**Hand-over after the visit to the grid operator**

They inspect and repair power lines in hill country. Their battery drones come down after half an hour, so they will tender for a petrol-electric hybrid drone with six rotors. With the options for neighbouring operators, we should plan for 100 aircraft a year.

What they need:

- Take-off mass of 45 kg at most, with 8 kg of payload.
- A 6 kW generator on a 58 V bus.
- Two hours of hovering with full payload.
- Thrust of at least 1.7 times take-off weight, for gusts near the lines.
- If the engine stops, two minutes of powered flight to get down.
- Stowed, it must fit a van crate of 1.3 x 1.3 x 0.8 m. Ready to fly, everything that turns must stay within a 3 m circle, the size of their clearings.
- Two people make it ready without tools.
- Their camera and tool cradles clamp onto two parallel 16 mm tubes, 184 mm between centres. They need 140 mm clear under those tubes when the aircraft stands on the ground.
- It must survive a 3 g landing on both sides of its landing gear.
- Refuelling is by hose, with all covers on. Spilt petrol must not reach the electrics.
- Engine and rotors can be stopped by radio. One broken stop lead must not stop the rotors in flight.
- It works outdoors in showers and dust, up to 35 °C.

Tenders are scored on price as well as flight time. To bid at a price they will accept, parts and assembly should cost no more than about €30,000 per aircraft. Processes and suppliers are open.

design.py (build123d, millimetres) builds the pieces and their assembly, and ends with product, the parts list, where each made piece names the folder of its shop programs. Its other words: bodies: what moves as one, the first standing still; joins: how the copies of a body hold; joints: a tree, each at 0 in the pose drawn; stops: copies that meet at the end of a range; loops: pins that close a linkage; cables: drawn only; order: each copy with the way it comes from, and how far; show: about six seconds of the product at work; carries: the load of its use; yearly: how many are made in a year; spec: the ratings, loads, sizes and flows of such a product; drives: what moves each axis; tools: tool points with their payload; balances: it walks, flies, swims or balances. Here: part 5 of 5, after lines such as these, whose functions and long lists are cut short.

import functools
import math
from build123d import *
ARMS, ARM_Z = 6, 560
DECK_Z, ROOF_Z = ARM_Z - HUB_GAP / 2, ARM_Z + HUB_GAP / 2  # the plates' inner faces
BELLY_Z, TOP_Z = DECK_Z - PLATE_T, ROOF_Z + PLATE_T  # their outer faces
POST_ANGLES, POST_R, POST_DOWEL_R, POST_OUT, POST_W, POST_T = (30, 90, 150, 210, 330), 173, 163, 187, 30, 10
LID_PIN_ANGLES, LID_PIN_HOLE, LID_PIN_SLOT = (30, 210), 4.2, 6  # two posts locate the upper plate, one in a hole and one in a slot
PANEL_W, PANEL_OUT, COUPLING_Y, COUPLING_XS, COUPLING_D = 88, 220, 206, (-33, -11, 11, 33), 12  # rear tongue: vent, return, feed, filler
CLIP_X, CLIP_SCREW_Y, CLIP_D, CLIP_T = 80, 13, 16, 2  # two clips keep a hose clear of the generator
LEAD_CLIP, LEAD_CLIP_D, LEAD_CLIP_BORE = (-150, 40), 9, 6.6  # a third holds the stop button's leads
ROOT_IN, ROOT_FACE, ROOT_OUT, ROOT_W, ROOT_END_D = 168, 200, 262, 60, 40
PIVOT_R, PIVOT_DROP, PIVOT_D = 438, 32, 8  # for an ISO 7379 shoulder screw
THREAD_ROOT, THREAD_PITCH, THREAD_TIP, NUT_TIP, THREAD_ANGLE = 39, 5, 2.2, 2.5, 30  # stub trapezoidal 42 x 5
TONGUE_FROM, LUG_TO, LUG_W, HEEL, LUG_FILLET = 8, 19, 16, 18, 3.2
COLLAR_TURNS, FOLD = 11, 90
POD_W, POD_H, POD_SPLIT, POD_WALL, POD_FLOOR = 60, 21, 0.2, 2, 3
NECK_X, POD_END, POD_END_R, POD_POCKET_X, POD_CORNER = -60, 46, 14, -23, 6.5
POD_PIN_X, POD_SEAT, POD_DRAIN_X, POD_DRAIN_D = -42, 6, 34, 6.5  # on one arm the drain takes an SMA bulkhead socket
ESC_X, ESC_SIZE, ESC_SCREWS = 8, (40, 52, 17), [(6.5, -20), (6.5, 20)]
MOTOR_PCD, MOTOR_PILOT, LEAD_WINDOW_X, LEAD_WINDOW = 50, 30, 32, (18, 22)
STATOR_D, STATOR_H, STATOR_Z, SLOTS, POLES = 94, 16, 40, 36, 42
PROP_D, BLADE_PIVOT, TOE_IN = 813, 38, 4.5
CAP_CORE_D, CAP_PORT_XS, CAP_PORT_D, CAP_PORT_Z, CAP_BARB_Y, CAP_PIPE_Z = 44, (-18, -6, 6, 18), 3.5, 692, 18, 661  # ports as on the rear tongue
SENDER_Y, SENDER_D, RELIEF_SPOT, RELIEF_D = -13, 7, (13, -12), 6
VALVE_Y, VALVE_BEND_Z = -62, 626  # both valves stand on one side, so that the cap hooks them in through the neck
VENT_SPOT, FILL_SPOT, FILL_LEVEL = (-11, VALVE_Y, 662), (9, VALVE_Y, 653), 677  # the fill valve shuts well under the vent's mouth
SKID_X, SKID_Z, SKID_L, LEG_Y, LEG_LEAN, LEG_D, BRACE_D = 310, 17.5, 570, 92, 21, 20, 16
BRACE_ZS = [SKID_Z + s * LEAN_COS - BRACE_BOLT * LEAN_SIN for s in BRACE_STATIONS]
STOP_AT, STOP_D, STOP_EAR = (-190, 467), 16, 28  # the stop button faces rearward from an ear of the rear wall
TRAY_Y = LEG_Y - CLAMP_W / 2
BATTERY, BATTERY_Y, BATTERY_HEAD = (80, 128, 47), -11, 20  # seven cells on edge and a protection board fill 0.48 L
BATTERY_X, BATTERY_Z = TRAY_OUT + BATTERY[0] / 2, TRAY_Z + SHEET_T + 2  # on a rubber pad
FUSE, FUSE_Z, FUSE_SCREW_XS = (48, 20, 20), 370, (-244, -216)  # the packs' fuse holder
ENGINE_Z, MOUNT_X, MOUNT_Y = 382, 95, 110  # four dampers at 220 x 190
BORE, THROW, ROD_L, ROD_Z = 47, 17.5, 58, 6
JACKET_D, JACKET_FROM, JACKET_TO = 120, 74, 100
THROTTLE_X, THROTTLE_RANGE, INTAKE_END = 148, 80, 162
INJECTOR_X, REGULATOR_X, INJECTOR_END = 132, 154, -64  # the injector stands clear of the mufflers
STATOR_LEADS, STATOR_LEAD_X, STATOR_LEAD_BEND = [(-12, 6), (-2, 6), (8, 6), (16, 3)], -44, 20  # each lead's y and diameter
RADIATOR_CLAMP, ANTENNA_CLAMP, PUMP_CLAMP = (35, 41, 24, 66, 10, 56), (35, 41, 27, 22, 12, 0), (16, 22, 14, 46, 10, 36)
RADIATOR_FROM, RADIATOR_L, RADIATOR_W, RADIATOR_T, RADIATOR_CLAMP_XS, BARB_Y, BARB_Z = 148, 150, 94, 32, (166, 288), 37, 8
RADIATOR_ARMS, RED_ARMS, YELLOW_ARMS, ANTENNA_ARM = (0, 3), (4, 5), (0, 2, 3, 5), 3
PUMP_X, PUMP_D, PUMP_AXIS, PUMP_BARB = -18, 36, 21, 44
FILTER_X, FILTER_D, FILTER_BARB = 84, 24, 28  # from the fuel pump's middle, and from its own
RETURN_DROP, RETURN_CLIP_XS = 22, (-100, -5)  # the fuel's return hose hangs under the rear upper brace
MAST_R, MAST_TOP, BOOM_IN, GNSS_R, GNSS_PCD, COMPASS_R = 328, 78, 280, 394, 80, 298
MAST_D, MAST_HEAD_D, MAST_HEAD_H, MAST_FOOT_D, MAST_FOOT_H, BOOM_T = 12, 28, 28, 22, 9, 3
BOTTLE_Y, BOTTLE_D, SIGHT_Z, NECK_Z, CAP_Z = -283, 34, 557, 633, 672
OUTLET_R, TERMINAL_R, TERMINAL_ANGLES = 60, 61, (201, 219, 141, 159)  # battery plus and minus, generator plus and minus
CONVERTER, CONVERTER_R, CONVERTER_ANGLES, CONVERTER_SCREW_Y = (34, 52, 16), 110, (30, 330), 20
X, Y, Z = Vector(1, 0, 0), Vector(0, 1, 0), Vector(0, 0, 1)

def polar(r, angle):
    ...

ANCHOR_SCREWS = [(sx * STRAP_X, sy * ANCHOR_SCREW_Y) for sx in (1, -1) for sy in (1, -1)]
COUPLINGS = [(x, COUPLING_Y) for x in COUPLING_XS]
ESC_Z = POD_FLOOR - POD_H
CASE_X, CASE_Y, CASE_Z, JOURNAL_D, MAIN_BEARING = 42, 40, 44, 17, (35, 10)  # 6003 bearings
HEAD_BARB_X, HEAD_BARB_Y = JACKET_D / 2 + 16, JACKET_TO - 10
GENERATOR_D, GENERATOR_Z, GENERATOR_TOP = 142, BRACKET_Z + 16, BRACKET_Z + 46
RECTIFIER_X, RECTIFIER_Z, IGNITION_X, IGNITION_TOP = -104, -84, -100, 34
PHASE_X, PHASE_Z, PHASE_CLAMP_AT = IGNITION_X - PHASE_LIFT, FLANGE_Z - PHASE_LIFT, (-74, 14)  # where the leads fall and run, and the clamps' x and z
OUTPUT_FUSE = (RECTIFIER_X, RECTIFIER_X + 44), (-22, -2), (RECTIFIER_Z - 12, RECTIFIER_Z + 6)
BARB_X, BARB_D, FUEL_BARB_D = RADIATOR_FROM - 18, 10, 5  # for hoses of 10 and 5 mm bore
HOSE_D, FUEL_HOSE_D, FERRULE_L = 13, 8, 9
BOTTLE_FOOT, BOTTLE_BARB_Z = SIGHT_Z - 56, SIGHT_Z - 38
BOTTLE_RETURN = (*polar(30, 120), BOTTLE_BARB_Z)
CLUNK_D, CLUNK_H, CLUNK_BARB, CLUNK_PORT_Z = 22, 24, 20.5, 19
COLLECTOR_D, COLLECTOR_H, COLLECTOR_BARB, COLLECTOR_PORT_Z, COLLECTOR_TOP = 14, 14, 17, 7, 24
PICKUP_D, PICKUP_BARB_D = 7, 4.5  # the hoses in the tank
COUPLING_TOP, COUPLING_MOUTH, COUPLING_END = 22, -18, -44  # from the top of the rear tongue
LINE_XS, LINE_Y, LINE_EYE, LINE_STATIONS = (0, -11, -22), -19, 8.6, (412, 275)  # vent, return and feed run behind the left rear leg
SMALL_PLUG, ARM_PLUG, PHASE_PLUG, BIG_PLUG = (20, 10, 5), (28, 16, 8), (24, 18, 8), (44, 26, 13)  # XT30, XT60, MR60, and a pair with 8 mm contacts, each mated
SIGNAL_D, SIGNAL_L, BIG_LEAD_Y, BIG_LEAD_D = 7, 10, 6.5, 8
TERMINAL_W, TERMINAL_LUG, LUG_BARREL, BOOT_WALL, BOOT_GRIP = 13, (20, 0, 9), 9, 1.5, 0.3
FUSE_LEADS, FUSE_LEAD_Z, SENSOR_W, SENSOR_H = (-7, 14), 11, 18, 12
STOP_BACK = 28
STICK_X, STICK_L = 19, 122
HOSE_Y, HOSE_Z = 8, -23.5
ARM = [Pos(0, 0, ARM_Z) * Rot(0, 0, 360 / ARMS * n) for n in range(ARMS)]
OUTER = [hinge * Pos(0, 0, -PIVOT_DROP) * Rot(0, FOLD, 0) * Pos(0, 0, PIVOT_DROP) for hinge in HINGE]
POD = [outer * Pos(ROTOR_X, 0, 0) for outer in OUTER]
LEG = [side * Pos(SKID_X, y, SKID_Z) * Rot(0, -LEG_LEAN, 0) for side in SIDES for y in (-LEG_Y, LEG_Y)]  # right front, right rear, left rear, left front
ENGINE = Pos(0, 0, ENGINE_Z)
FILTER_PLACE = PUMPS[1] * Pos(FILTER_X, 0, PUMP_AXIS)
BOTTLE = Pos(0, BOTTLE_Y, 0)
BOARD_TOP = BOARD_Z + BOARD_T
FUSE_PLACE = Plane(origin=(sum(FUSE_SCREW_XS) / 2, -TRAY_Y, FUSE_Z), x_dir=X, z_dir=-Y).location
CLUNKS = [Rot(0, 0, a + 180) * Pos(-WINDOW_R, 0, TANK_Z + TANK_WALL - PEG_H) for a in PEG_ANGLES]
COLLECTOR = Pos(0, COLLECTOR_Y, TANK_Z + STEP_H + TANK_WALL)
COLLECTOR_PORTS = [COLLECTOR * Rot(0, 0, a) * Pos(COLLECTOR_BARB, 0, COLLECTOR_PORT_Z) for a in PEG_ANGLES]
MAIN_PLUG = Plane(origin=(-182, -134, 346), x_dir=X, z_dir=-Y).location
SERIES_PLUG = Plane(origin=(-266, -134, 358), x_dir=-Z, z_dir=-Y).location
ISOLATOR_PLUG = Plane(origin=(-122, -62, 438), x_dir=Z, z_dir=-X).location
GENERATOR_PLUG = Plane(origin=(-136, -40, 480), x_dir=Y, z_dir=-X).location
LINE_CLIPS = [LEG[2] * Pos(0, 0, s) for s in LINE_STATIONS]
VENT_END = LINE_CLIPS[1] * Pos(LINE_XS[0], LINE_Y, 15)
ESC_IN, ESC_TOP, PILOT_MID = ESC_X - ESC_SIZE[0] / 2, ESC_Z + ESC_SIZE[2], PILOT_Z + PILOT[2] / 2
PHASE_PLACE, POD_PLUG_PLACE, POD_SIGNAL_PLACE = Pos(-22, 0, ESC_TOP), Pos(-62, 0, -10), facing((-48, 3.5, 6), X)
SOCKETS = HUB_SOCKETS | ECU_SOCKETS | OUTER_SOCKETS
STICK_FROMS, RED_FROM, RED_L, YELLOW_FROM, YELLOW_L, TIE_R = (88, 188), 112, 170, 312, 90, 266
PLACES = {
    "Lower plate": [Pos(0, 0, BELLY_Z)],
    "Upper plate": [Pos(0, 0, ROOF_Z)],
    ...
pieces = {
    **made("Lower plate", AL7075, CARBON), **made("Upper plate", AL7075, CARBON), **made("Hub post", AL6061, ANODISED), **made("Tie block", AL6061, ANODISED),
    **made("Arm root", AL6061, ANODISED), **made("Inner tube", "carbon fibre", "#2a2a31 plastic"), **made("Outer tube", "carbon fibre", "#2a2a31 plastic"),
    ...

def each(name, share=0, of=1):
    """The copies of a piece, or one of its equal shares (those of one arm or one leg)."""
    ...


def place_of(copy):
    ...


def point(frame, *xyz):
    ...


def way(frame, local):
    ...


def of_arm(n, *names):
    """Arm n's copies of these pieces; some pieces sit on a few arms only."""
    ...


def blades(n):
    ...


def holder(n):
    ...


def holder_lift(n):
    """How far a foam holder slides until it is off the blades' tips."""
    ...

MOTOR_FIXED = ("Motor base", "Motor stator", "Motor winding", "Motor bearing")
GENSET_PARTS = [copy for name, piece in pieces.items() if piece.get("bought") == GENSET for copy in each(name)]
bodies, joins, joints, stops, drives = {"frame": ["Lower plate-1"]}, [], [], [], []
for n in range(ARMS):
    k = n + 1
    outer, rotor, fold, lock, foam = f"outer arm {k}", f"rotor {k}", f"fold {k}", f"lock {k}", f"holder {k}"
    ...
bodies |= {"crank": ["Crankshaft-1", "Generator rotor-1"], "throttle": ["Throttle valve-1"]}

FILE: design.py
joints += [{"name": "crank", "type": "hinge", "on": "frame", "moves": "crank", "at": [0, 0, ENGINE_Z], "axis": [0, 0, 1]},
           {"name": "throttle", "type": "hinge", "on": "frame", "moves": "throttle", "at": [THROTTLE_X, 0, ENGINE_Z], "axis": [0, 0, 1], "range": [0, THROTTLE_RANGE]}]
# Fed by its inverter, the generator drives the crank to start it; after that the pistons drive, and it takes this torque
drives += [{"joint": "crank", "by": ["Generator stator-1", "Generator rotor-1"], "rated": 10, "peak": 12, "speed": 7500 * 6},
           {"joint": "throttle", "by": ["Throttle servo-1", "Throttle valve-1"], "rated": 0.3, "peak": 0.5, "speed": 400}]
loops = []
for k in (1, 2):
    bodies |= {f"rod {k}": [f"Connecting rod-{k}"], f"piston {k}": [f"Piston-{k}"]}
    joints += [{"name": f"big end {k}", "type": "hinge", "on": "crank", "moves": f"rod {k}", "at": point(place_of(f"Connecting rod-{k}"), 0, 0, 0), "axis": [0, 0, 1]},
               {"name": f"piston {k}", "type": "slide", "on": "frame", "moves": f"piston {k}", "at": point(place_of(f"Piston-{k}"), 0, 0, 0), "axis": way(place_of(f"Piston-{k}"), X)}]
    loops.append({"between": [f"rod {k}", f"piston {k}"], "at": point(place_of(f"Connecting rod-{k}"), ROD_L, 0, 0), "axis": [0, 0, 1]})

CLAMP_LEGS, STICK_LEGS = (1, 2, 3, 4, 1, 2, 3, 4, 4, 3, 3), (1, 3)
for k in range(1, 5):
    skid = f"Skid-{(k + 1) // 2}"
    joins += [[f"Leg-{k}", f"Leg socket-{k}", "glue"], [f"Leg-{k}", f"Skid tee-{k}", "glue"], [f"Skid tee-{k}", skid, "clamp"], [f"Skid sleeve-{k}", skid, "press"],
              [f"Skid plug-{k}", skid, "press"], [f"Brace end-{k}", f"Lower brace-{(k + 1) // 2}", "glue"], [f"Brace end-{k + 4}", f"Upper brace-{(k + 1) // 2}", "glue"],
              [f"Gel pad-{k}", "Autopilot tray-1", "glue"], [f"Gel pad-{k}", "Autopilot-1", "glue"], [f"Bus terminal-{k}", "Power board-1", "solder"]]
for k in (1, 2):
    joins += [[f"Middle sleeve-{k}", f"Skid-{k}", "press"], [f"Pump clamp-{k}", f"Upper brace-{k}", "clamp"], [f"Stick antenna-{k}", f"Leg-{STICK_LEGS[k - 1]}", "clamp"],
              [f"Converter plug-{k}", "Power board-1", "solder"], [f"Tank strap-{k}", "Fuel tank-1", "tie"], ["Battery strap-1", f"Battery-{k}", "tie"],
              [f"Line clip-{k}", "Leg-3", "clamp"], [f"Return clip-{k}", "Upper brace-2", "clamp"]]
joins += [[f"Tank strap-{1 + (x < 0)}", anchor, "tie"] for anchor, (x, y) in zip(each("Strap anchor"), ANCHOR_SCREWS)]
PIN_POSTS = [f"Hub post-{POST_ANGLES.index(a) + 1}" for a in POST_ANGLES + LID_PIN_ANGLES]
joins += [[pin, post, "press"] for pin, post in zip(each("Post dowel"), PIN_POSTS)] + [[pin, "Antenna mast-1", "press"] for pin in each("Mast dowel")]
joins += [[clamp, f"Leg-{leg}", "clamp"] for clamp, leg in zip(each("Brace clamp") + each("Leg clamp"), CLAMP_LEGS)]
joins += [[boot, terminal, "snap"] for boot, terminal in zip(each("Plus boot") + each("Minus boot"), each("Bus terminal")[0::2] + each("Bus terminal")[1::2])]
joins += [[cup, "Upper plate-1", "glue"] for cup in each("Window cup")] + [["Bulkhead-1", "Lower plate-1", "glue"]]
# Sight tube and foot are sealed into the bottle as sold, and its cap is a bayonet
joins += [["Bottle sight-1", "Bottle neck-1", "press"], ["Bottle foot-1", "Bottle sight-1", "press"], ["Bottle cap-1", "Bottle neck-1", "press"]]
joins += [[grommet, "Lower plate-1", "snap"] for grommet in each("Grommet")] + [[pad, "Battery tray-1", "glue"] for pad in ("Battery pad-1", "End pad-1")]
joins += [["Rear pad-1", "Engine controller-1", "glue"]]
joins += [["Fuel cap-1", "Fuel tank-1", "press"], ["Level sender-1", "Cap manifold-1", "press"]] + [[lying, "Fuel tank-1", "rests"] for lying in each("Fuel clunk") + each("Fuel collector")]
joins += [[plug_copy, socket, "press"] for plug_copy, socket in zip(each("Fuel plug") + each("Filler plug"), each("Fuel socket"))]
BARBED = {"Coolant ferrule": ("Water jacket-1", "Water jacket-1", "Water jacket-2", "Water jacket-2", "Coolant pump-1", "Coolant pump-1", "Bottle foot-1", "Bottle foot-1"),
          "Fuel ferrule": ("Vent union-1", *each("Fuel plug"), "Fuel filter-1", "Fuel filter-1", "Fuel pump-1", "Fuel pump-1", "Fuel regulator-1", "Fuel regulator-1", "Vent filter-1"),
          "Pick-up ferrule": (*3 * ["Cap manifold-1"], *each("Fuel clunk"), "Vent valve-1", "Fill valve-1", *4 * ["Fuel collector-1"]),
          "Tank hose ferrule": (*4 * ["Cap manifold-1"], "Vent union-1", *each("Fuel socket"))}
# A ferrule is crimped over its hose, and the hose grips the barb
joins += [[end, barbed, "crimp"] for name, barbs in BARBED.items() for end, barbed in zip(each(name), barbs)]
# The straps close with hook-and-loop; pads, tape, receivers and compass stick with adhesive film
joins += [["Battery strap-1", "Battery tray-1", "tie"], ["Antenna clamp-1", f"Inner tube-{ANTENNA_ARM + 1}", "clamp"], ["Arm tie-1", "Inner tube-3", "tie"], ["Tank pad-1", "Upper plate-1", "glue"],
          ["Green tape-1", "Middle sleeve-2", "glue"], ["Compass-1", "Antenna boom-1", "glue"], ["Filter clip-1", "Upper brace-2", "clamp"], ["Filter clip-1", "Fuel filter-1", "clamp"],
          ["RC receiver-1", "Lower plate-1", "glue"], ["GNSS receiver-1", "Lower plate-1", "glue"], ["Skid tie-1", "Skid sleeve-3", "tie"], ["Line clip-2", "Vent filter-1", "clamp"]]


# ---------------------------------------------------------------- order of assembly
def put(names, local=Z, travel=40):
    """Steps that bring these copies in, each along an axis of its own; those that come the same way share a step."""
    ways = {}
    for copy in each(names) if isinstance(names, str) else names:
        ways.setdefault(tuple(way(place_of(copy), local)), []).append(copy)
    return [{"put": group, "from": list(direction), "travel": travel} for direction, group in ways.items()]


def wrap(names):
    return [{"put": [copy], "in_place": "wound"} for copy in names]


def group(name, steps, direction, travel):
    return [{"group": name, "steps": steps}, {"put": ["@" + name], "from": list(direction), "travel": travel}]


def first(*names):
    return [{"put": list(names)}]


def inner_arm(n):
    def mine(name):
        return of_arm(n, name)
    steps = first(*mine("Inner tube")) + put(mine("Arm root"), -X, 70) + put(mine("Root set screw"), Z, 15) + put(mine("Root dowel"), -Z, 15)
    steps += put(mine("Antenna clamp"), Z, 130) + put(mine("Antenna pinch screw"), Z, 20)
    return group(f"inner arm {n + 1}", steps + put(mine("Fixed hinge"), X, 70) + put(mine("Sleeve screw"), Z, 15), Z, 60)


def outer_arm(n):
    def mine(*names):
        return of_arm(n, *names)
    along, rotor_way = way(OUTER[n], X), way(POD[n], Z)
    steps = first(*mine("Moving hinge")) + put(mine("Hinge bush"), Z, 15) + put(mine("Cable guide"), -Z, 25)
    steps += [{"group": f"sealed collar {n + 1}", "steps": first(*mine("Lock collar")) + [{"put": mine("Collar seal"), "in_place": "opened"}]},
              {"put": [f"@sealed collar {n + 1}"], "from": along, "travel": 120, "lead": THREAD_PITCH, "at": point(OUTER[n], 0, 0, 0)}]
    steps += put(mine("Outer tube"), X, 60) + put(mine("Spigot screw"), Z, 15)
    for clamp in mine("Radiator clamp"):
        steps += put([clamp], Z, 300)
    steps += put(mine("Radiator pinch screw"), Z, 20) + put(mine("Radiator"), Z, 60) + put(mine("Radiator screw"), Z, 20) + put(mine("Radiator ferrule"), -Z, 12) + wrap(mine("Red tape", "Yellow tape"))
    steps += put(mine("Pod plug"), X, 60) + put(mine("Pod signal plug"), Z, 40)
    steps += group(f"pod {n + 1}", first(*mine(*MOTOR_FIXED, "Motor bell")) + put(mine("Pod"), -Z, 20) + put(mine("Motor screw"), Z, 30), rotor_way, 50)
    cover = first(*mine("Pod cover")) + put(mine("Whip socket"), Z, 35) + put(mine("Whip nut"), Z, 15)
    steps += group(f"pod cover {n + 1}", cover + put(mine("Speed controller"), Z, 30) + put(mine("Phase plug"), Z, 20) + put(mine("Controller screw"), Z, 20), way(POD[n], -Z), 50)
    steps += put(mine("Pod screw"), Z, 35) + put(mine("Pod set screw"), Z, 15) + put(mine("Whip antenna"), -Z, 15)
    return group(f"outer arm {n + 1}", steps, rotor_way, 140) + put(mine("Hinge pin"), Z, 50) + put(mine("Hinge washer"), Z, 20) + put(mine("Hinge nut"), Z, 20)


def propeller(n):
    washers = of_arm(n, "Blade washer")
    steps = first(*of_arm(n, "Blade hub")) + put(of_arm(n, "Blade sleeve"), Z, 20) + put(washers[:2], Z, 20) + [{"put": blades(n), "from": way(POD[n], Z), "travel": 40}]
    steps += put(washers[2:], Z, 20) + put(of_arm(n, "Blade spring"), Z, 20) + put(of_arm(n, "Hub top"), Z, 20) + put(of_arm(n, "Blade bolt"), Z, 35) + put(of_arm(n, "Blade nut"), Z, 15)
    steps = group(f"propeller {n + 1}", steps, way(POD[n], Z), 30) + put(of_arm(n, "Hub screw"), Z, 35)
    return steps + [{"put": [holder(n)], "path": [[0, 0, holder_lift(n)], [150 * v for v in way(POD[n], Z)]]}]


order = first("Lower plate-1") + put("Grommet", Z, 15)
for n in range(ARMS):
    order += inner_arm(n)
for post in each("Hub post"):
    order += group(post.lower(), first(post) + put([pin for pin, its in zip(each("Post dowel"), PIN_POSTS) if its == post], -Z, 15), Z, 50)
order += put("Front standoff", Z, 50) + put("Lower hub screw", Z, 15) + [{"put": each("Tie block"), "from": [0, 0, 1], "travel": 50}]
order += put("Bulkhead", Z, 20) + put("Bulkhead screw", Z, 15) + put("Vent union", Z, 55) + put("Vent union nut", Z, 50)
order += put("Fuel socket", Z, 30) + put("Fuel socket nut", Z, 25) + put(["RC receiver-1", "GNSS receiver-1"], Z, 50)
order += put(["Converter 12 V-1", "Converter 5 V-1"], Z, 50) + put("Converter screw", Z, 15) + put("Board standoff", Z, 50) + put("Stack screw", Z, 20)
order += put(each("Hose clip") + each("Lead clip"), -Z, 20) + put("Clip screw", Z, 20) + put("Clip nut", Z, 20)
order += group("board", first("Power board-1") + put(each("Arm plug") + each("Converter plug") + each("Bus terminal"), Z, 15), Z, 50)
order += put(each("Plus boot") + each("Minus boot"), Z, 25) + put("Stack standoff", Z, 50) + put("Autopilot tray", Z, 30) + put("Tray screw", Z, 20) + put("Gel pad", Z, 30) + put("Autopilot", Z, 30)
order += put("Hub plug", Z, 8)
order += group("lid", first("Upper plate-1") + put("Window cup", -Z, 10) + put("Strap anchor", Z, 15) + put("Anchor screw", Z, 15) + put("Anchor nut", Z, 12), Z, 20) + put("Upper hub screw", Z, 15)
order += put("Leg socket", -Z, 30) + put("Socket screw", Z, 65) + put("Hanger post", -Z, 30) + put("Hanger screw", Z, 65)
order += group("generator", first(*GENSET_PARTS) + put("Engine bracket", X, 90) + put("Bracket screw", Z, 20) + put("Damper", -Z, 30) + put(each("Coolant ferrule")[:4], -Z, 100)
               + put(each("Fuel ferrule")[7:9], -Z, 12), -Z, 220)
order += put("Damper washer", Z, 15) + put("Damper bolt", Z, 45)
for k in range(1, 5):
    steps = first(f"Leg-{k}")
    riders = [copy for copy, leg in zip(each("Brace clamp") + each("Leg clamp") + each("Stick antenna") + each("Line clip"), CLAMP_LEGS + STICK_LEGS + (3, 3)) if leg == k]
    for rider in sorted(riders, key=lambda copy: -place_of(copy).position.Z):
        steps += [{"put": [rider], "from": way(LEG[k - 1], -Z), "travel": 460}]
    order += group(f"leg {k}", steps, way(LEG[k - 1], -Z), 60)
order += put("Socket bolt", Z, 40) + put("Socket nut", Z, 12)
for k in range(4):
    brace, ends = ["Lower brace", "Upper brace"][k // 2] + f"-{k % 2 + 1}", each("Brace end", k, 4)
    steps = first(brace)
    if k >= 2:
        steps += put([f"Pump clamp-{k - 1}"], Z, 220) + put([f"Pump pinch screw-{k - 1}"], Z, 20) + put([["Coolant pump-1", "Fuel pump-1"][k - 2]], Z, 30) + put(each("Pump screw", k - 2, 2), Z, 20)
    if k == 3:
        ferrules = each("Fuel ferrule")
        steps += put(ferrules[5:7], -Z, 20) + put(["Return clip-2"], -X, 180) + put("Filter clip", X, 120) + put(["Return clip-1"], -X, 90)
        steps += group("filter", first("Fuel filter-1") + put(ferrules[3:5], -Z, 12), way(FILTER_PLACE, X), 100)
    order += group(f"brace {k + 1}", steps + put(ends, -X, 35), -Z, 40)
order += [step for bolt in each("Brace bolt") for step in put([bolt], Z, 35)] + put("Brace nut", Z, 12) + put("Brace pinch screw", Z, 20)
for k in (1, 2):
    steps = first(f"Skid-{k}") + put([f"Middle sleeve-{k}"], Z, 380)
    for j, side in zip((2 * k - 1, 2 * k), (-1, 1)):
        steps += put([f"Skid tee-{j}"], side * Y, 230) + put(each("Tee screw", j - 1, 4), Z, 20) + put([f"Skid sleeve-{j}"], Z, 180) + put([f"Skid plug-{j}"], Z, 20)
    order += group(f"skid {k}", steps, way(LEG[2 * k - 1], -Z), 50)
order += put("Tee bolt", Z, 35) + put("Tee nut", Z, 12) + wrap(each("Green tape") + each("Skid tie"))
order += put("Battery tray", -X, 80) + put("Tray bolt", Z, 30) + put("Tray nut", Z, 15) + put("Engine controller", Z, 20) + put("Engine controller screw", Z, 15)
order += put("Fuse holder", Z, 20) + put("Fuse holder screw", Z, 15) + put("Stop button", Z, 35) + put("Stop button nut", Z, 30) + put(each("Controller plug")[:5], Z, 8)
order += [{"put": each("Controller plug")[5:], "path": [[SIGNAL_L, 0, 0], [0, -60, 0], [-90, 0, 0]]}]  # in over the empty tray
for n in range(ARMS):
    order += outer_arm(n)
order += put("Bottle bracket", Z, 30) + put("Foot screw", Z, 15) + put("Foot nut", Z, 10) + put("Radio", Z, 20)
order += group("bottle", first("Bottle neck-1") + put("Bottle sight", -Z, 15) + put("Bottle foot", -Z, 15) + put("Bottle cap", Z, 20), -Y, 60) + put("Fin screw", Z, 12)
order += group("mast", first("Antenna mast-1") + put("Mast dowel", -Z, 12), Z, 20)
order += group("antenna", first("Antenna boom-1") + [{"put": ["GNSS base-1", "GNSS dome-1"], "from": [0, 0, 1], "travel": 45}] + put("GNSS screw", Z, 15) + put("GNSS nut", Z, 10)
               + put("Compass", Z, 20), Z, 20)
order += put("Mast screw", Z, 65) + put("Outside plug", Z, 8) + wrap(each("Hose tie") + each("Arm tie"))
order += put("Tank pad", Z, 20) + put("Hatch cover", Z, 20) + put("Hatch screw", Z, 15)
steps = first("Fuel tank-1")
for name in each("Fuel clunk") + each("Vent valve") + each("Fill valve") + each("Fuel collector"):  # all go in through the neck
    spot, ends = place_of(name).position, [end for end, barbed in zip(each("Pick-up ferrule"), BARBED["Pick-up ferrule"]) if barbed == name]
    steps += [{"group": name.lower(), "steps": first(name) + put(ends, -Z, 12)},
              {"put": ["@" + name.lower()], "path": [[0, 0, 630 - spot.Z], [-spot.X, -spot.Y, 0], [0, 0, 90]]}]
cap = first("Cap manifold-1", "Fuel cap-1", "Relief valve-1") + put(each("Pick-up ferrule")[:3] + each("Tank hose ferrule")[:4], -Z, 25)
order += group("tank", steps + group("cap", cap, Z, 100) + put("Level sender", Z, 100), Z, 100) + put(each("Coolant ferrule")[4:] + each("Tank hose ferrule")[4:] + each("Fuel ferrule")[:1], -Z, 12)
for valved, end in zip(each("Fuel plug"), each("Fuel ferrule")[1:]):
    order += group(valved.lower(), first(valved) + put([end], -Z, 12), -Z, 20)
order += put("Filler plug", -Z, 20) + group("vent", first("Vent filter-1") + put(each("Fuel ferrule")[9:], -Z, 12), way(VENT_END, Z), 25)
order += wrap(each("Tank strap")) + put("Shell", Z, 180) + put("Shell screw", Z, 15)
order += put("End pad", Y, 20) + put("Rear pad", Z, 20) + put("Battery pad", -X, 80) + put(["Battery-1"], -X, 80) + put(["Battery-2"], -X, 80) + wrap(each("Battery strap"))
order += put("Battery plug", Z, 20) + put("Lead plug", Z, 20)
for n in range(ARMS):
    order += propeller(n)

# ---------------------------------------------------------------- cables and hoses
# Bus, 51 to 58 V, 85 to 100 A in hover and 310 A at full thrust: generator (6 kW) behind its 150 A fuse, and two 7-cell packs (360 A) with a 250 A slow fuse between them,
#   over 6 AWG leads to the power board's booted M8 terminals. Each pack has its own plug. Whatever hangs on the bus bears 100 V, and the board's suppressor clamps under that.
#   Each arm: XT60 plugs at board and pod, a sleeved 12 AWG pair (60 A peak) to its 80 A speed controller, three plugged 10 AWG phase leads to the motor,
#   and a signal lead from the autopilot.
# Generator: three phase leads and a Hall lead go to the active rectifier. From the packs it turns the crank (1.5 kW) to start the engine; then it holds the bus
#   at 58 V or less, and the packs' charge at 12 A or less. The engine controller reads their current, cells and thermistors, and passes them to the rectifier over CAN.
# 12 V, 10 A, from its converter: the autopilot's backup input, and the engine controller; through that ignition, injector, throttle servo, both pumps and the level sender.
# 5 V, 6 A, from its converter: autopilot, and through that radio, RC receiver, GNSS receiver with its antenna, and compass. The autopilot commands the engine controller over CAN.
# Stop: a gate in the autopilot, which works without its processor, takes the enable from every speed controller. The red button trips it over two channels, A and B,
#   each with its own changeover contact, lead and plug. Both must change over, so a lead that is open, shorted or pulled out stops no rotor: it only warns, and bars arming.
#   The button's third contact stops ignition and fuel pump at the engine controller in the same way.
#   Turning rotors are stopped from afar: the pilot's guarded switch drives two outputs of the RC receiver, one to that gate and one to the engine controller.
#   They are live to stop, so a lost lead or link stops nothing. If that switch fails, the second crew member's command comes in by the data radio,
#   and the autopilot stops the motors and, over CAN, the engine. The yellow plug in the battery leads isolates the packs.
# Coolant: bottle, pump, front jacket, rear jacket, radiator on arm 1, radiator on arm 4, bottle.
# Fuel: three self-closing pick-ups, collector, cap, dry-break coupling, filter, pump, rail and injector, regulator, coupling, cap. Under the hub these hoses are steel-braided PTFE.
#   The tank is filled by a hose on the last coupling, with the shell on, until the fill valve shuts the filler. It breathes at every level through its roll-over valve,
#   an open union and a hose that ends low on the left rear leg; the cap's relief valve keeps it within 0.05 bar if that way is blocked.
RED, DARK, YELLOW, SLEEVE, HOSE, FUEL, BRAID, NYLON = "#d8243a rubber", "black rubber", "yellow rubber", "#8f8c5a fabric", "#dcd896 rubber", "#c8b43c rubber", "#2c2c30 fabric", "white plastic"
HERE = Location()


def run(stops, frame=HERE, body="frame"):
    """Points of a cable as ((x, y, z), direction), given in a frame, on a body."""
    return [[body, point(frame, *spot), way(frame, Vector(direction))] for spot, direction in stops]


def cable(d, finish, *runs):
    return {"d": d, "finish": finish, "through": [stop for stops in runs for stop in stops]}


def back(stops):
    return [[body, spot, [-v for v in direction]] for body, spot, direction in reversed(stops)]


def through_arm(n, y, z, end):
    """From inside the root, over the open hinge, down the outer tube to a point of the pod."""
    outer = f"outer arm {n + 1}"
    return (run([((ROOT_IN, y, z), X), ((PIVOT_R - 4, y, z), X)], ARM[n]) + run([((TONGUE_FROM + 3, y, z), X)], OUTER[n], outer)
            + run([((NECK_X - 50, y, z), X), (end, X)], POD[n], outer))


def to_radiator(n, side):
    """A hose from under the root, past the hinge's pivot, to a barb."""
    along = [((MAST_R, side * HOSE_Y, HOSE_Z - 1), X), ((PIVOT_R - 58, side * 20, -24), (1, 0.45 * side, -0.15))]
    if n == ANTENNA_ARM:  # both pass behind the antenna's clamp
        along = [((MAST_R - 6, -16, -26), X), ((PIVOT_R - 66, 4, -27), (1, 0.8, -0.1))] if side > 0 else [((MAST_R, -27, -16), X), ((PIVOT_R - 58, -27, -20), (1, 0, -0.2))]
    return (run([((TIE_R - 50, side * HOSE_Y, HOSE_Z - 9), (1, 0, 0.1)), ((TIE_R + 2, side * HOSE_Y, HOSE_Z - 1), X), *along], ARM[n])
            + run([((62, side * (BARB_Y + 1), -6), (1, 0, 0.2)), ((BARB_X, side * BARB_Y, -BARB_Z), X)], OUTER[n], f"outer arm {n + 1}"))


def lead(frame, end, side):
    """Where one of two leads leaves a big plug."""
    return run([((end * BIG_PLUG[0], side * BIG_LEAD_Y, BIG_PLUG[2] / 2), X)], frame)


def terminal(k):
    return run([(TERMINAL_LUG, -X)], PLACES["Bus terminal"][k])


def to_fuse(k, straight):
    return run([((FUSE_LEADS[k], -FUSE[1] / 2 - below, FUSE_LEAD_Z), Y) for below in (straight, 0)], FUSE_PLACE)


def plugged(name):
    """Where a lead leaves its signal plug."""
    return run([((0, 0, SIGNAL_L), Z)], SOCKETS[name])


def signal(d, start, stops, end):
    """A lead between two sockets; an end that has no name is potted into its unit, and is one of the stops."""
    return cable(d, DARK, plugged(start) if start else [], run(stops), back(plugged(end)) if end else [])


cables = []
POD_LEAD, POD_SIGNAL = POD_PLUG_PLACE.position + Z * ARM_PLUG[2] / 2, POD_SIGNAL_PLACE.position
for n in range(ARMS):
    outer = f"outer arm {n + 1}"
    cables += [cable(8, SLEEVE, run([((OUTLET_R + ARM_PLUG[0], 0, BOARD_TOP + ARM_PLUG[2] / 2 - ARM_Z), X)], ARM[n]), through_arm(n, 0, -2, POD_LEAD)),
               cable(8, SLEEVE, run([(POD_LEAD + X * ARM_PLUG[0], X), ((ESC_IN, 0, -8), X)], POD[n], outer)),
               cable(2.5, DARK, plugged(f"arm {n + 1}"), through_arm(n, 3.5, 4, POD_SIGNAL)),
               cable(2.5, DARK, run([(POD_SIGNAL + X * SIGNAL_L, X), ((-25, 10, -1), (1, 0.6, -0.9)), ((ESC_IN, 14, -6), X)], POD[n], outer))]
    cables += [cable(5.8, colour, run([((PHASE_PLUG[0], y, PHASE_PLUG[2] / 2), X)], POD[n] * PHASE_PLACE, outer),
                     run([((14, y, 3.5), (1, 0, 0.1)), ((LEAD_WINDOW_X + 1, y, POD_H - 2), (0.4, 0, 1)), ((STATOR_D / 2 - 7, y, STATOR_Z - 3), (0.35, 0, 1))], POD[n], outer))
               for y, colour in ((-6, RED), (0, DARK), (6, YELLOW))]

PACK_END, PACK_SIDE, PACK_ZS, PACK_LEAD_XS = BATTERY_Y - BATTERY[1] / 2, BATTERY_X + BATTERY[0] / 2, [BATTERY_Z + BATTERY[2] * k + 35 for k in range(2)], (-240, -250)
cables += [
    cable(BIG_LEAD_D, RED, run([((PACK_LEAD_XS[0], PACK_END, PACK_ZS[1]), -Y), ((-232, -122, 402), (0.3, -0.35, -1)), ((-212, -137, 364), (0.75, -0.25, -0.7))]), lead(MAIN_PLUG, 0, 1)),
    cable(BIG_LEAD_D, DARK, run([((PACK_LEAD_XS[1], PACK_END, PACK_ZS[1]), -Y), ((-243, -127, 402), (0.25, -0.35, -1)), ((-221, -141, 355), (0.7, -0.1, -0.75))]), lead(MAIN_PLUG, 0, -1)),
    cable(BIG_LEAD_D, RED, run([((PACK_LEAD_XS[0], PACK_END, PACK_ZS[0]), -Y), ((-246, -110, 391), (-0.35, -1, -0.2))]), lead(SERIES_PLUG, 0, 1)),
    cable(BIG_LEAD_D, DARK, run([((PACK_LEAD_XS[1], PACK_END, PACK_ZS[0]), -Y), ((-258, -110, 391), (-0.45, -1, -0.2))]), lead(SERIES_PLUG, 0, -1)),
    cable(BIG_LEAD_D, RED, lead(SERIES_PLUG, 1, 1), run([((-248, -118, 288), (0.45, 0.9, 0))]), to_fuse(0, 44)),
    cable(BIG_LEAD_D, DARK, lead(MAIN_PLUG, 1, -1), run([((-112, -138, 313), -Z), ((-138, -133, 287), (-1, 0.15, 0)), ((-198, -117, 298), (-1, 0.5, 0.7))]), to_fuse(1, 16)),
    cable(BIG_LEAD_D, RED, lead(MAIN_PLUG, 1, 1), run([((-109, -122, 380), (0, 0.9, 0.45)), ((-113, -76, 400), (-0.4, 0.9, 0.55))]), lead(ISOLATOR_PLUG, 0, 1)),
    cable(BIG_LEAD_D, DARK, lead(SERIES_PLUG, 1, -1), run([((-240, -142, 280), X), ((-168, -121, 320), (1, 0.3, 0.9)), ((-134, -86, 396), (0.2, 0.6, 0.8))]), lead(ISOLATOR_PLUG, 0, -1)),
    cable(BIG_LEAD_D, RED, lead(ISOLATOR_PLUG, 1, 1), run([((-122, -54, 510), (0.45, 0.15, 1)), ((-101, -43, BELLY_Z + 5), (0.7, 0.45, 0.9))]), terminal(0)),
    cable(BIG_LEAD_D, DARK, lead(ISOLATOR_PLUG, 1, -1), run([((-117, -69, 514), (0.7, 0, 1)), ((-92, -64, BELLY_Z + 2), (0.8, 0.25, 0.8))]), terminal(1)),
]
for side, colour, outlet_z, rise_z in ((1, RED, sum(OUTPUT_FUSE[2]) / 2, 326), (-1, DARK, -60, 352)):
    cables += [
        cable(BIG_LEAD_D, colour, run([((RECTIFIER_X, 6 * side - 18, ENGINE_Z + outlet_z), -X), ((-133, 6 * side - 26, rise_z), (-0.05, -0.1, 1)), ((-136, 6 * side - 36, 396), (-0.2, -0.5, 1)),
                                      ((-144, 6 * side - 72, 447), (-0.1, -0.1, 1))]), lead(GENERATOR_PLUG, 0, side)),
        cable(BIG_LEAD_D, colour, lead(GENERATOR_PLUG, 1, side), run([((-128 + 2 * side, 50 + 10 * side, 503 - 3 * side), (0.55, 0.5, 0.8)), ((-96 + 6 * side, 54 + 11 * side, BELLY_Z + 3), (0.7, -0.3, 0.8))]), terminal(2 + (1 - side) // 2)),
    ]
for (y, d), colour in zip(STATOR_LEADS, (RED, DARK, YELLOW, DARK)):
    bend = STATOR_LEAD_BEND
    cables.append(cable(d, colour, run([((STATOR_LEAD_X, y, GENERATOR_Z + 2), -Z), ((STATOR_LEAD_X, y, PHASE_Z + bend), -Z), ((STATOR_LEAD_X - bend, y, PHASE_Z), -X),
                                        ((PHASE_X + bend, y, PHASE_Z), -X), ((PHASE_X, y, PHASE_Z - bend), -Z), ((PHASE_X, y, -CASE_Z), -Z)], ENGINE)))

for angle in CONVERTER_ANGLES:
    cables.append(cable(4, RED, run([((OUTLET_R + SMALL_PLUG[0], 0, BOARD_TOP + 2.5), X), ((CONVERTER_R - CONVERTER[0] / 2, 0, BOARD_TOP + 2.5), X)], Rot(0, 0, angle))))
STOP_LEADS = [(STOP_AT[0] + dx, TRAY_Y - STOP_BACK, STOP_AT[1] + dz) for dx, dz in (polar(4, a) for a in (180, -60, 60))]  # engine, channel A, channel B


def in_lead_clip(side):
    return [((LEAD_CLIP[0] + dx, LEAD_CLIP[1] + 1.6 * side, BELLY_Z - LEAD_CLIP_D / 2), -X) for dx in (7, -7)]


cables += [
    signal(3, "5 V out", [((85, -49, 575), (-1, 0.6, 0))], "5 V"),
    signal(3, "backup out", [((90, 40, 575), (-1, -0.6, 0))], "backup"),
    signal(4, "12 V out", [((78, 71, 577), (-1, 0.5, 0)), ((-60, 82, 574), (-1, -0.15, -0.1)), ((-106, 65, BELLY_Z), (-0.4, 0.1, -1)), ((-150, 68, 516), (-1, 0, -0.2))], "12 V"),
    signal(3, "CAN", [((-46, 52, 577), (-1, 0.1, -0.1)), ((-107, 59, BELLY_Z + 1), (-0.45, 0, -1)), ((-160, 56, 514), (-1, 0.05, -0.1))], "autopilot"),
    signal(3, "stop A", [((-94, 26, 568), (-1, 0.9, -0.7)), ((-110, 50, BELLY_Z + 2), (-0.45, 0.1, -1)), ((-125, 47, 528), (-1, -0.4, 0)), *in_lead_clip(-1), ((-178, 34, 484), (-0.2, 0, -1)), (STOP_LEADS[1], Y)], None),
    signal(3, "stop B", [((-88, 40, 572), (-1, 0.8, -0.4)), ((-110, 54, BELLY_Z + 2), (-0.45, 0, -1)), ((-126, 51, 528), (-1, -0.5, 0)), *in_lead_clip(1), ((-182, 39, 488), (-0.2, 0, -1)), (STOP_LEADS[2], Y)], None),
    signal(3, "stop", [((-234, 66, 476), (0.6, -1, 0)), ((-208, 40, 470), (1, 0, -0.1)), (STOP_LEADS[0], Y)], None),
    signal(3, "current", [((-172, 56, 358), (0, -1, -0.6)), ((-180, 10, 345), (-0.4, -1, 0)), ((-205, -50, 346), (-0.3, -1, 0)), (point(FUSE_PLACE, FUSE_LEADS[1], -20, FUSE_LEAD_Z - SENSOR_W / 2), -Y)], None),
    signal(2.5, "RC out", [((11, 76, 560), (0, -1, 0.7))], "RC"),
    signal(2.5, "RC stop out", [((3, 80, 560), (0, -1, 0.7))], "RC stop"),
    signal(2.5, "GNSS out", [((-8, 76, 562), (0.1, -1, 0.7))], "GNSS"),
    signal(2.5, "RC kill", [((6, 112, 544), (-1, 0.8, -0.1)), ((-4, 126, BELLY_Z - 2), (-0.2, 0.3, -1)), ((-60, 138, 520), -X), ((-170, 112, 510), (-1, -0.6, -0.1))], "kill"),
    signal(3, "upper pack", [((-163, 47, 429), -Y), ((PACK_SIDE, 34, 430), -X)], None),
    signal(3, "lower pack", [((-163, 47, 392), -Y), ((PACK_SIDE, 34, 392), -X)], None),
    signal(5, "ignition", [((-140, 64, 412), (1, -0.2, -0.3)), ((-100, 58, 397), (1, -0.1, -0.2)), ((-78, 34, 392), -Y)], None),
    signal(3, "fuel pump", [((-160, 68, 380), (0.7, -0.2, -1)), ((-70, 44, 332), (1, 0, -0.4)), ((10, 57, BRACE_ZS[1] + PUMP_D / 2 + 2), -Z)], None),
    signal(3, "coolant pump", [((-161, 34, 402), (0, -1, -0.7)), ((-150, -30, 335), (0.6, -0.8, -0.4)), ((-100, -42, 344), (1, 0, 0.1)), ((-32, -57, BRACE_ZS[1] + PUMP_D / 2), -Z)], None),
    signal(3, "servo", [((-130, 50, 438), (1, -0.3, -0.05)), ((-60, 44, 431), X), ((10, 44, 431), X), ((48, 16, 431), (1, -0.8, 0)), ((THROTTLE_X - 22, 0, 422), X)], None),
    signal(3, "injector", [((-156, 56, 338), (0.5, -0.6, -1)), ((-104, 12, 292), X), ((30, 0, 292), X), ((80, 0, 330), (1, 0, 0.8)), ((INJECTOR_X - 6, 0, ENGINE_Z - 33), X)], None),
    signal(4, "rectifier", [((-160, 46, 346), (0.5, -0.5, -0.9)), ((RECTIFIER_X, 26, ENGINE_Z - 68), X)], None),
    signal(3, "data", [((-42, -220, 582), -Z), ((-16, -218, 568), (1, 0.5, 0)), ((-10, -190, 572), Y)], "radio"),
    signal(3, "compass", [((-94, -30, 570), (-1, -0.7, -0.6)), ((-111, -54, BELLY_Z), (-0.2, -0.1, -1)), ((-150, -40, 528), (-1, 0.3, 0)), ((-235, -32, 540), (-1, 0.1, 0.5)),
                          ((-260, -24, 590), (-0.1, 0.2, 1)), ((-258, -8, 634), (0, 0.3, 1))], "compass out"),
    signal(3, "GNSS antenna", [((-86, 82, 545), (-0.3, -1, 0.1)), ((-99, 70, BELLY_Z), (-0.4, -0.1, -1)), ((-120, 73, 526), (-1, 0, 0)), ((-170, 58, 529), (-1, -0.5, 0.05)), ((-235, 32, 540), (-1, -0.1, 0.4)),
                               ((-310, 24, 590), (-1, 0, 0.2)), ((-372, 8, 589), (-1, -0.3, -0.1)), ((-GNSS_R, 0, ARM_Z + MAST_TOP + BOOM_T - 36), Z)], None),
    signal(3, None, [((-6, SENDER_Y, CAP_PORT_Z + 2), -X), ((-30, 4, 692), Y), ((-25, 44, 687), (0.1, 1, -0.15)), ((-24.5, 139, 665), (0, 1, -0.12)), ((-24.5, 162, 645), (0, 0.25, -1)),
                     ((-25, 170, 617), (-0.1, 0.6, -1)), ((-40, 190, 600), (-1, 0.8, -0.5)), ((-76, 200, 540), (-0.5, 0, -1)), ((-180, 128, 500), (-1, -0.8, -0.2))], "level"),
]
for side in (-1, 1):
    cables.append(cable(5, DARK, run([((-88, side * 34, 24), side * Y), ((-88, side * 104, 24), side * Y), ((-42, side * 156, 8), X), ((0, side * (JACKET_TO + 30), 0), -side * Y)], ENGINE)))

cables += [
    cable(2.5, DARK, plugged("whip"), run([((-42, -242, 580), -Z), ((-12, -232, 562), (0.5, 1, 0)), ((-12, -175, 556), Y), ((-50, -112, 561), (-1, 0.7, 0)), ((-122, -26, 565), (-1, 1, 0))]),
          through_arm(ANTENNA_ARM, 6.5, 1, (POD_POCKET_X - 10, 9.5, 9)),
          run([((ESC_X, 13, 10), X), ((POD_DRAIN_X - 3, 11, 4), (0.7, -0.6, -0.6)), ((POD_DRAIN_X, 0, ESC_Z + 8), -Z)], POD[ANTENNA_ARM], f"outer arm {ANTENNA_ARM + 1}")),
    cable(2.5, DARK, plugged("stick"), run([((-46, -231, 576), -Z), ((-14, -226, 550), (1, 0.4, -0.1)), ((12, -175, 552), Y), ((11, -140, BELLY_Z), -Z), ((90, -134, 510), (1, 0, -0.3)), ((175, -114, 400), (0.38, 0, -1))]),
          run([((STICK_X, 0, STICK_L), -Z)], PLACES["Stick antenna"][0])),
    cable(2.5, DARK, plugged("RC antenna"), run([((10, 124, 543), (-0.5, 1, -0.3)), ((2, 138, BELLY_Z - 6), (-0.4, 0.3, -1)), ((-90, 140, 505), (-1, 0, -0.3)), ((-190, 118, 410), (-0.38, 0, -1))]),
          run([((STICK_X, 0, STICK_L), -Z)], PLACES["Stick antenna"][1])),
]


def from_plug(k):
    """A hose from its union or coupling to the upper clip on the leg."""
    return run([((*COUPLINGS[k], DECK_Z + COUPLING_END), -Z), ((22 * k - 90, 160, 450 - 8 * k), (-1, -0.8, -0.35))]) + run([((LINE_XS[k], LINE_Y, 0), -Z)], LINE_CLIPS[0])


for port, x in zip(CAP_PORT_XS, COUPLING_XS):  # from the cap, down the gutter and out of the shell
    cables.append(cable(FUEL_HOSE_D, FUEL, run([((port, CAP_BARB_Y, CAP_PORT_Z), Y), ((port, 80, 678), (0, 1, -0.25)), ((port, 138, 667), (0, 1, -0.12)), ((port, 163.5, 645), (0, 0.25, -1)),
                                               ((port, 177, 610), (0, 0.85, -1)), ((x, COUPLING_Y, DECK_Z + COUPLING_TOP), -Z)])))

PUMP_Y, PUMP_Z = LEG_Y - PUMP_CLAMP[2] - PUMP_AXIS, BRACE_ZS[1]
cables += [
    cable(HOSE_D, HOSE, run([((0, BOTTLE_Y, BOTTLE_FOOT), -Z), ((4, -328, 460), -Y), ((12, -376, 520), Z), ((22, -326, 574), Y), ((24, -275, 570), (-0.1, 1, -0.1)), ((0, -205, 566), Y), ((0, -165, 566), Y), ((0, -124, 525), -Z),
                             ((-42, -84, 452), (-0.5, 0.6, -1)), ((-62, -56, 394), (-0.35, 0.15, -1)), ((-102, -54, 328), -Z), ((PUMP_X - PUMP_BARB, -PUMP_Y, PUMP_Z), X)])),
    cable(HOSE_D, HOSE, run([((PUMP_X + PUMP_BARB, -PUMP_Y, PUMP_Z), X), ((84, -70, 298), (1, -0.45, 0.35)), ((126, -96, 342), (0, -0.1, 1)), ((HEAD_BARB_X, -HEAD_BARB_Y, ENGINE_Z), -X)])),
    cable(HOSE_D, DARK, run([((-HEAD_BARB_X, -HEAD_BARB_Y, 0), -X), ((-146, -30, 0), Y), ((-146, 30, 0), Y), ((-HEAD_BARB_X, HEAD_BARB_Y, 0), X)], ENGINE)),
    cable(HOSE_D, HOSE, run([((HEAD_BARB_X, HEAD_BARB_Y, ENGINE_Z), X), ((128, 76, 420), (0.2, -0.55, 1)), ((152, 24, 495), (0.5, -0.3, 1))]), to_radiator(0, 1)),
    cable(HOSE_D, HOSE, back(to_radiator(0, -1)), run([((side * (CLIP_X + 10), 0, BELLY_Z - CLIP_D / 2), -X) for side in (1, -1)]), to_radiator(3, -1)),
    cable(HOSE_D, HOSE, back(to_radiator(3, 1)), run([((-170, -52, 518), (0.35, -1, 0)), ((-140, -125, 514), (0.5, -1, 0)), ((-60, -205, 516), (1, -0.9, 0))]),
          run([(BOTTLE_RETURN, polar(-1, 120))], BOTTLE)),
    *[cable(PICKUP_D, NYLON, run([((CLUNK_BARB, 0, CLUNK_PORT_Z), X)], clunk), run([((0, 0, 0), -X)], port)) for clunk, port in zip(CLUNKS, COLLECTOR_PORTS)],
    cable(PICKUP_D, NYLON, run([((0, 0, COLLECTOR_TOP), Z)], COLLECTOR), run([((CAP_PORT_XS[2], 0, CAP_PIPE_Z), Z)])),
    # The two valves' stiff pipes are heat-formed nylon, crimped to cap and valves before they go into the tank
    *[cable(PICKUP_D, NYLON, run([((port, 0, CAP_PIPE_Z), -Z), (((port + spot[0]) / 2, VALVE_Y / 2, VALVE_BEND_Z), (spot[0] - port, VALVE_Y, 0)), (spot, Z)]))
      for port, spot in ((CAP_PORT_XS[3], FILL_SPOT), (CAP_PORT_XS[0], VENT_SPOT))],
    cable(FUEL_HOSE_D, FUEL, from_plug(0), run([((0, 0, 0), -Z)], VENT_END)),
    cable(FUEL_HOSE_D, BRAID, from_plug(1), run([((-166, 112, 312), (0.05, 0, -1)), *[((x, LEG_Y, PUMP_Z - RETURN_DROP), X) for x in RETURN_CLIP_XS], ((36, 88, 262), (1, -0.3, -0.1)),
                                                ((80, 42, 256), (0.8, -1, 0)), ((126, 2, 262), (1, -0.3, 0.4)), ((REGULATOR_X, 0, ENGINE_Z + INJECTOR_END), Z)])),
    cable(FUEL_HOSE_D, BRAID, from_plug(2), run([((-146, 82, 318), (0.2, -0.7, -0.8))]), run([((FILTER_BARB, 0, 0), -X)], FILTER_PLACE)),
    cable(FUEL_HOSE_D, BRAID, run([((-FILTER_BARB, 0, 0), -X), ((PUMP_BARB - FILTER_X, 0, 0), -X)], FILTER_PLACE)),
    cable(FUEL_HOSE_D, BRAID, run([((PUMP_BARB - PUMP_X, PUMP_Y, PUMP_Z), X), ((96, 34, 281), (0.6, -0.8, -0.1)), ((INJECTOR_X, 0, ENGINE_Z + INJECTOR_END), Z)])),
]


def all_arms(name, value):
    return {name.format(k + 1): value for k in range(ARMS)}


product = {
    "name": "Gasoline-electric hybrid hexacopter, 45 kg class",
    "yearly": 100,
    "balances": True,
    "pieces": pieces,
    "bodies": bodies,
    "joins": joins,
    "joints": joints,
    "stops": stops,
    "loops": loops,
    "drives": drives,
    "tools": [{"on": "Lower brace-1", "at": [0, 0, BRACE_ZS[0]], "payload_kg": 8}],
    "carries": [{"on": each("Lower brace"), "newtons": 80}],
    "cables": cables,
    "order": order,
    "show": [
        {"move": all_arms("lock {}", 360 * COLLAR_TURNS), "seconds": 0.8},
        {"move": all_arms("fold {}", FOLD), "seconds": 1.5},
        {"move": all_arms("lock {}", 0), "seconds": 0.8},
        {"move": {f"holder {n + 1}.slide": holder_lift(n) for n in range(ARMS)}, "seconds": 0.5},
        {"move": all_arms("holder {}.turn", 180), "seconds": 0.4},
        {"move": all_arms("blade {}a", 90 + TOE_IN) | all_arms("blade {}b", 90 + TOE_IN), "seconds": 1},
        {"move": all_arms("rotor {}", 1080) | {"crank": 2160, "throttle": THROTTLE_RANGE}, "seconds": 3, "steady": True},
    ],
    "spec": {"grams": 31500, "volts": 58, "watts": 6000,
             "flows": [{"of": "gasoline", "bar": 0.1, "in": [CAP_PORT_XS[3], CAP_BARB_Y - 1, CAP_PORT_Z], "out": [CAP_PORT_XS[2], CAP_BARB_Y - 1, CAP_PORT_Z], "bore": 3}]},
}
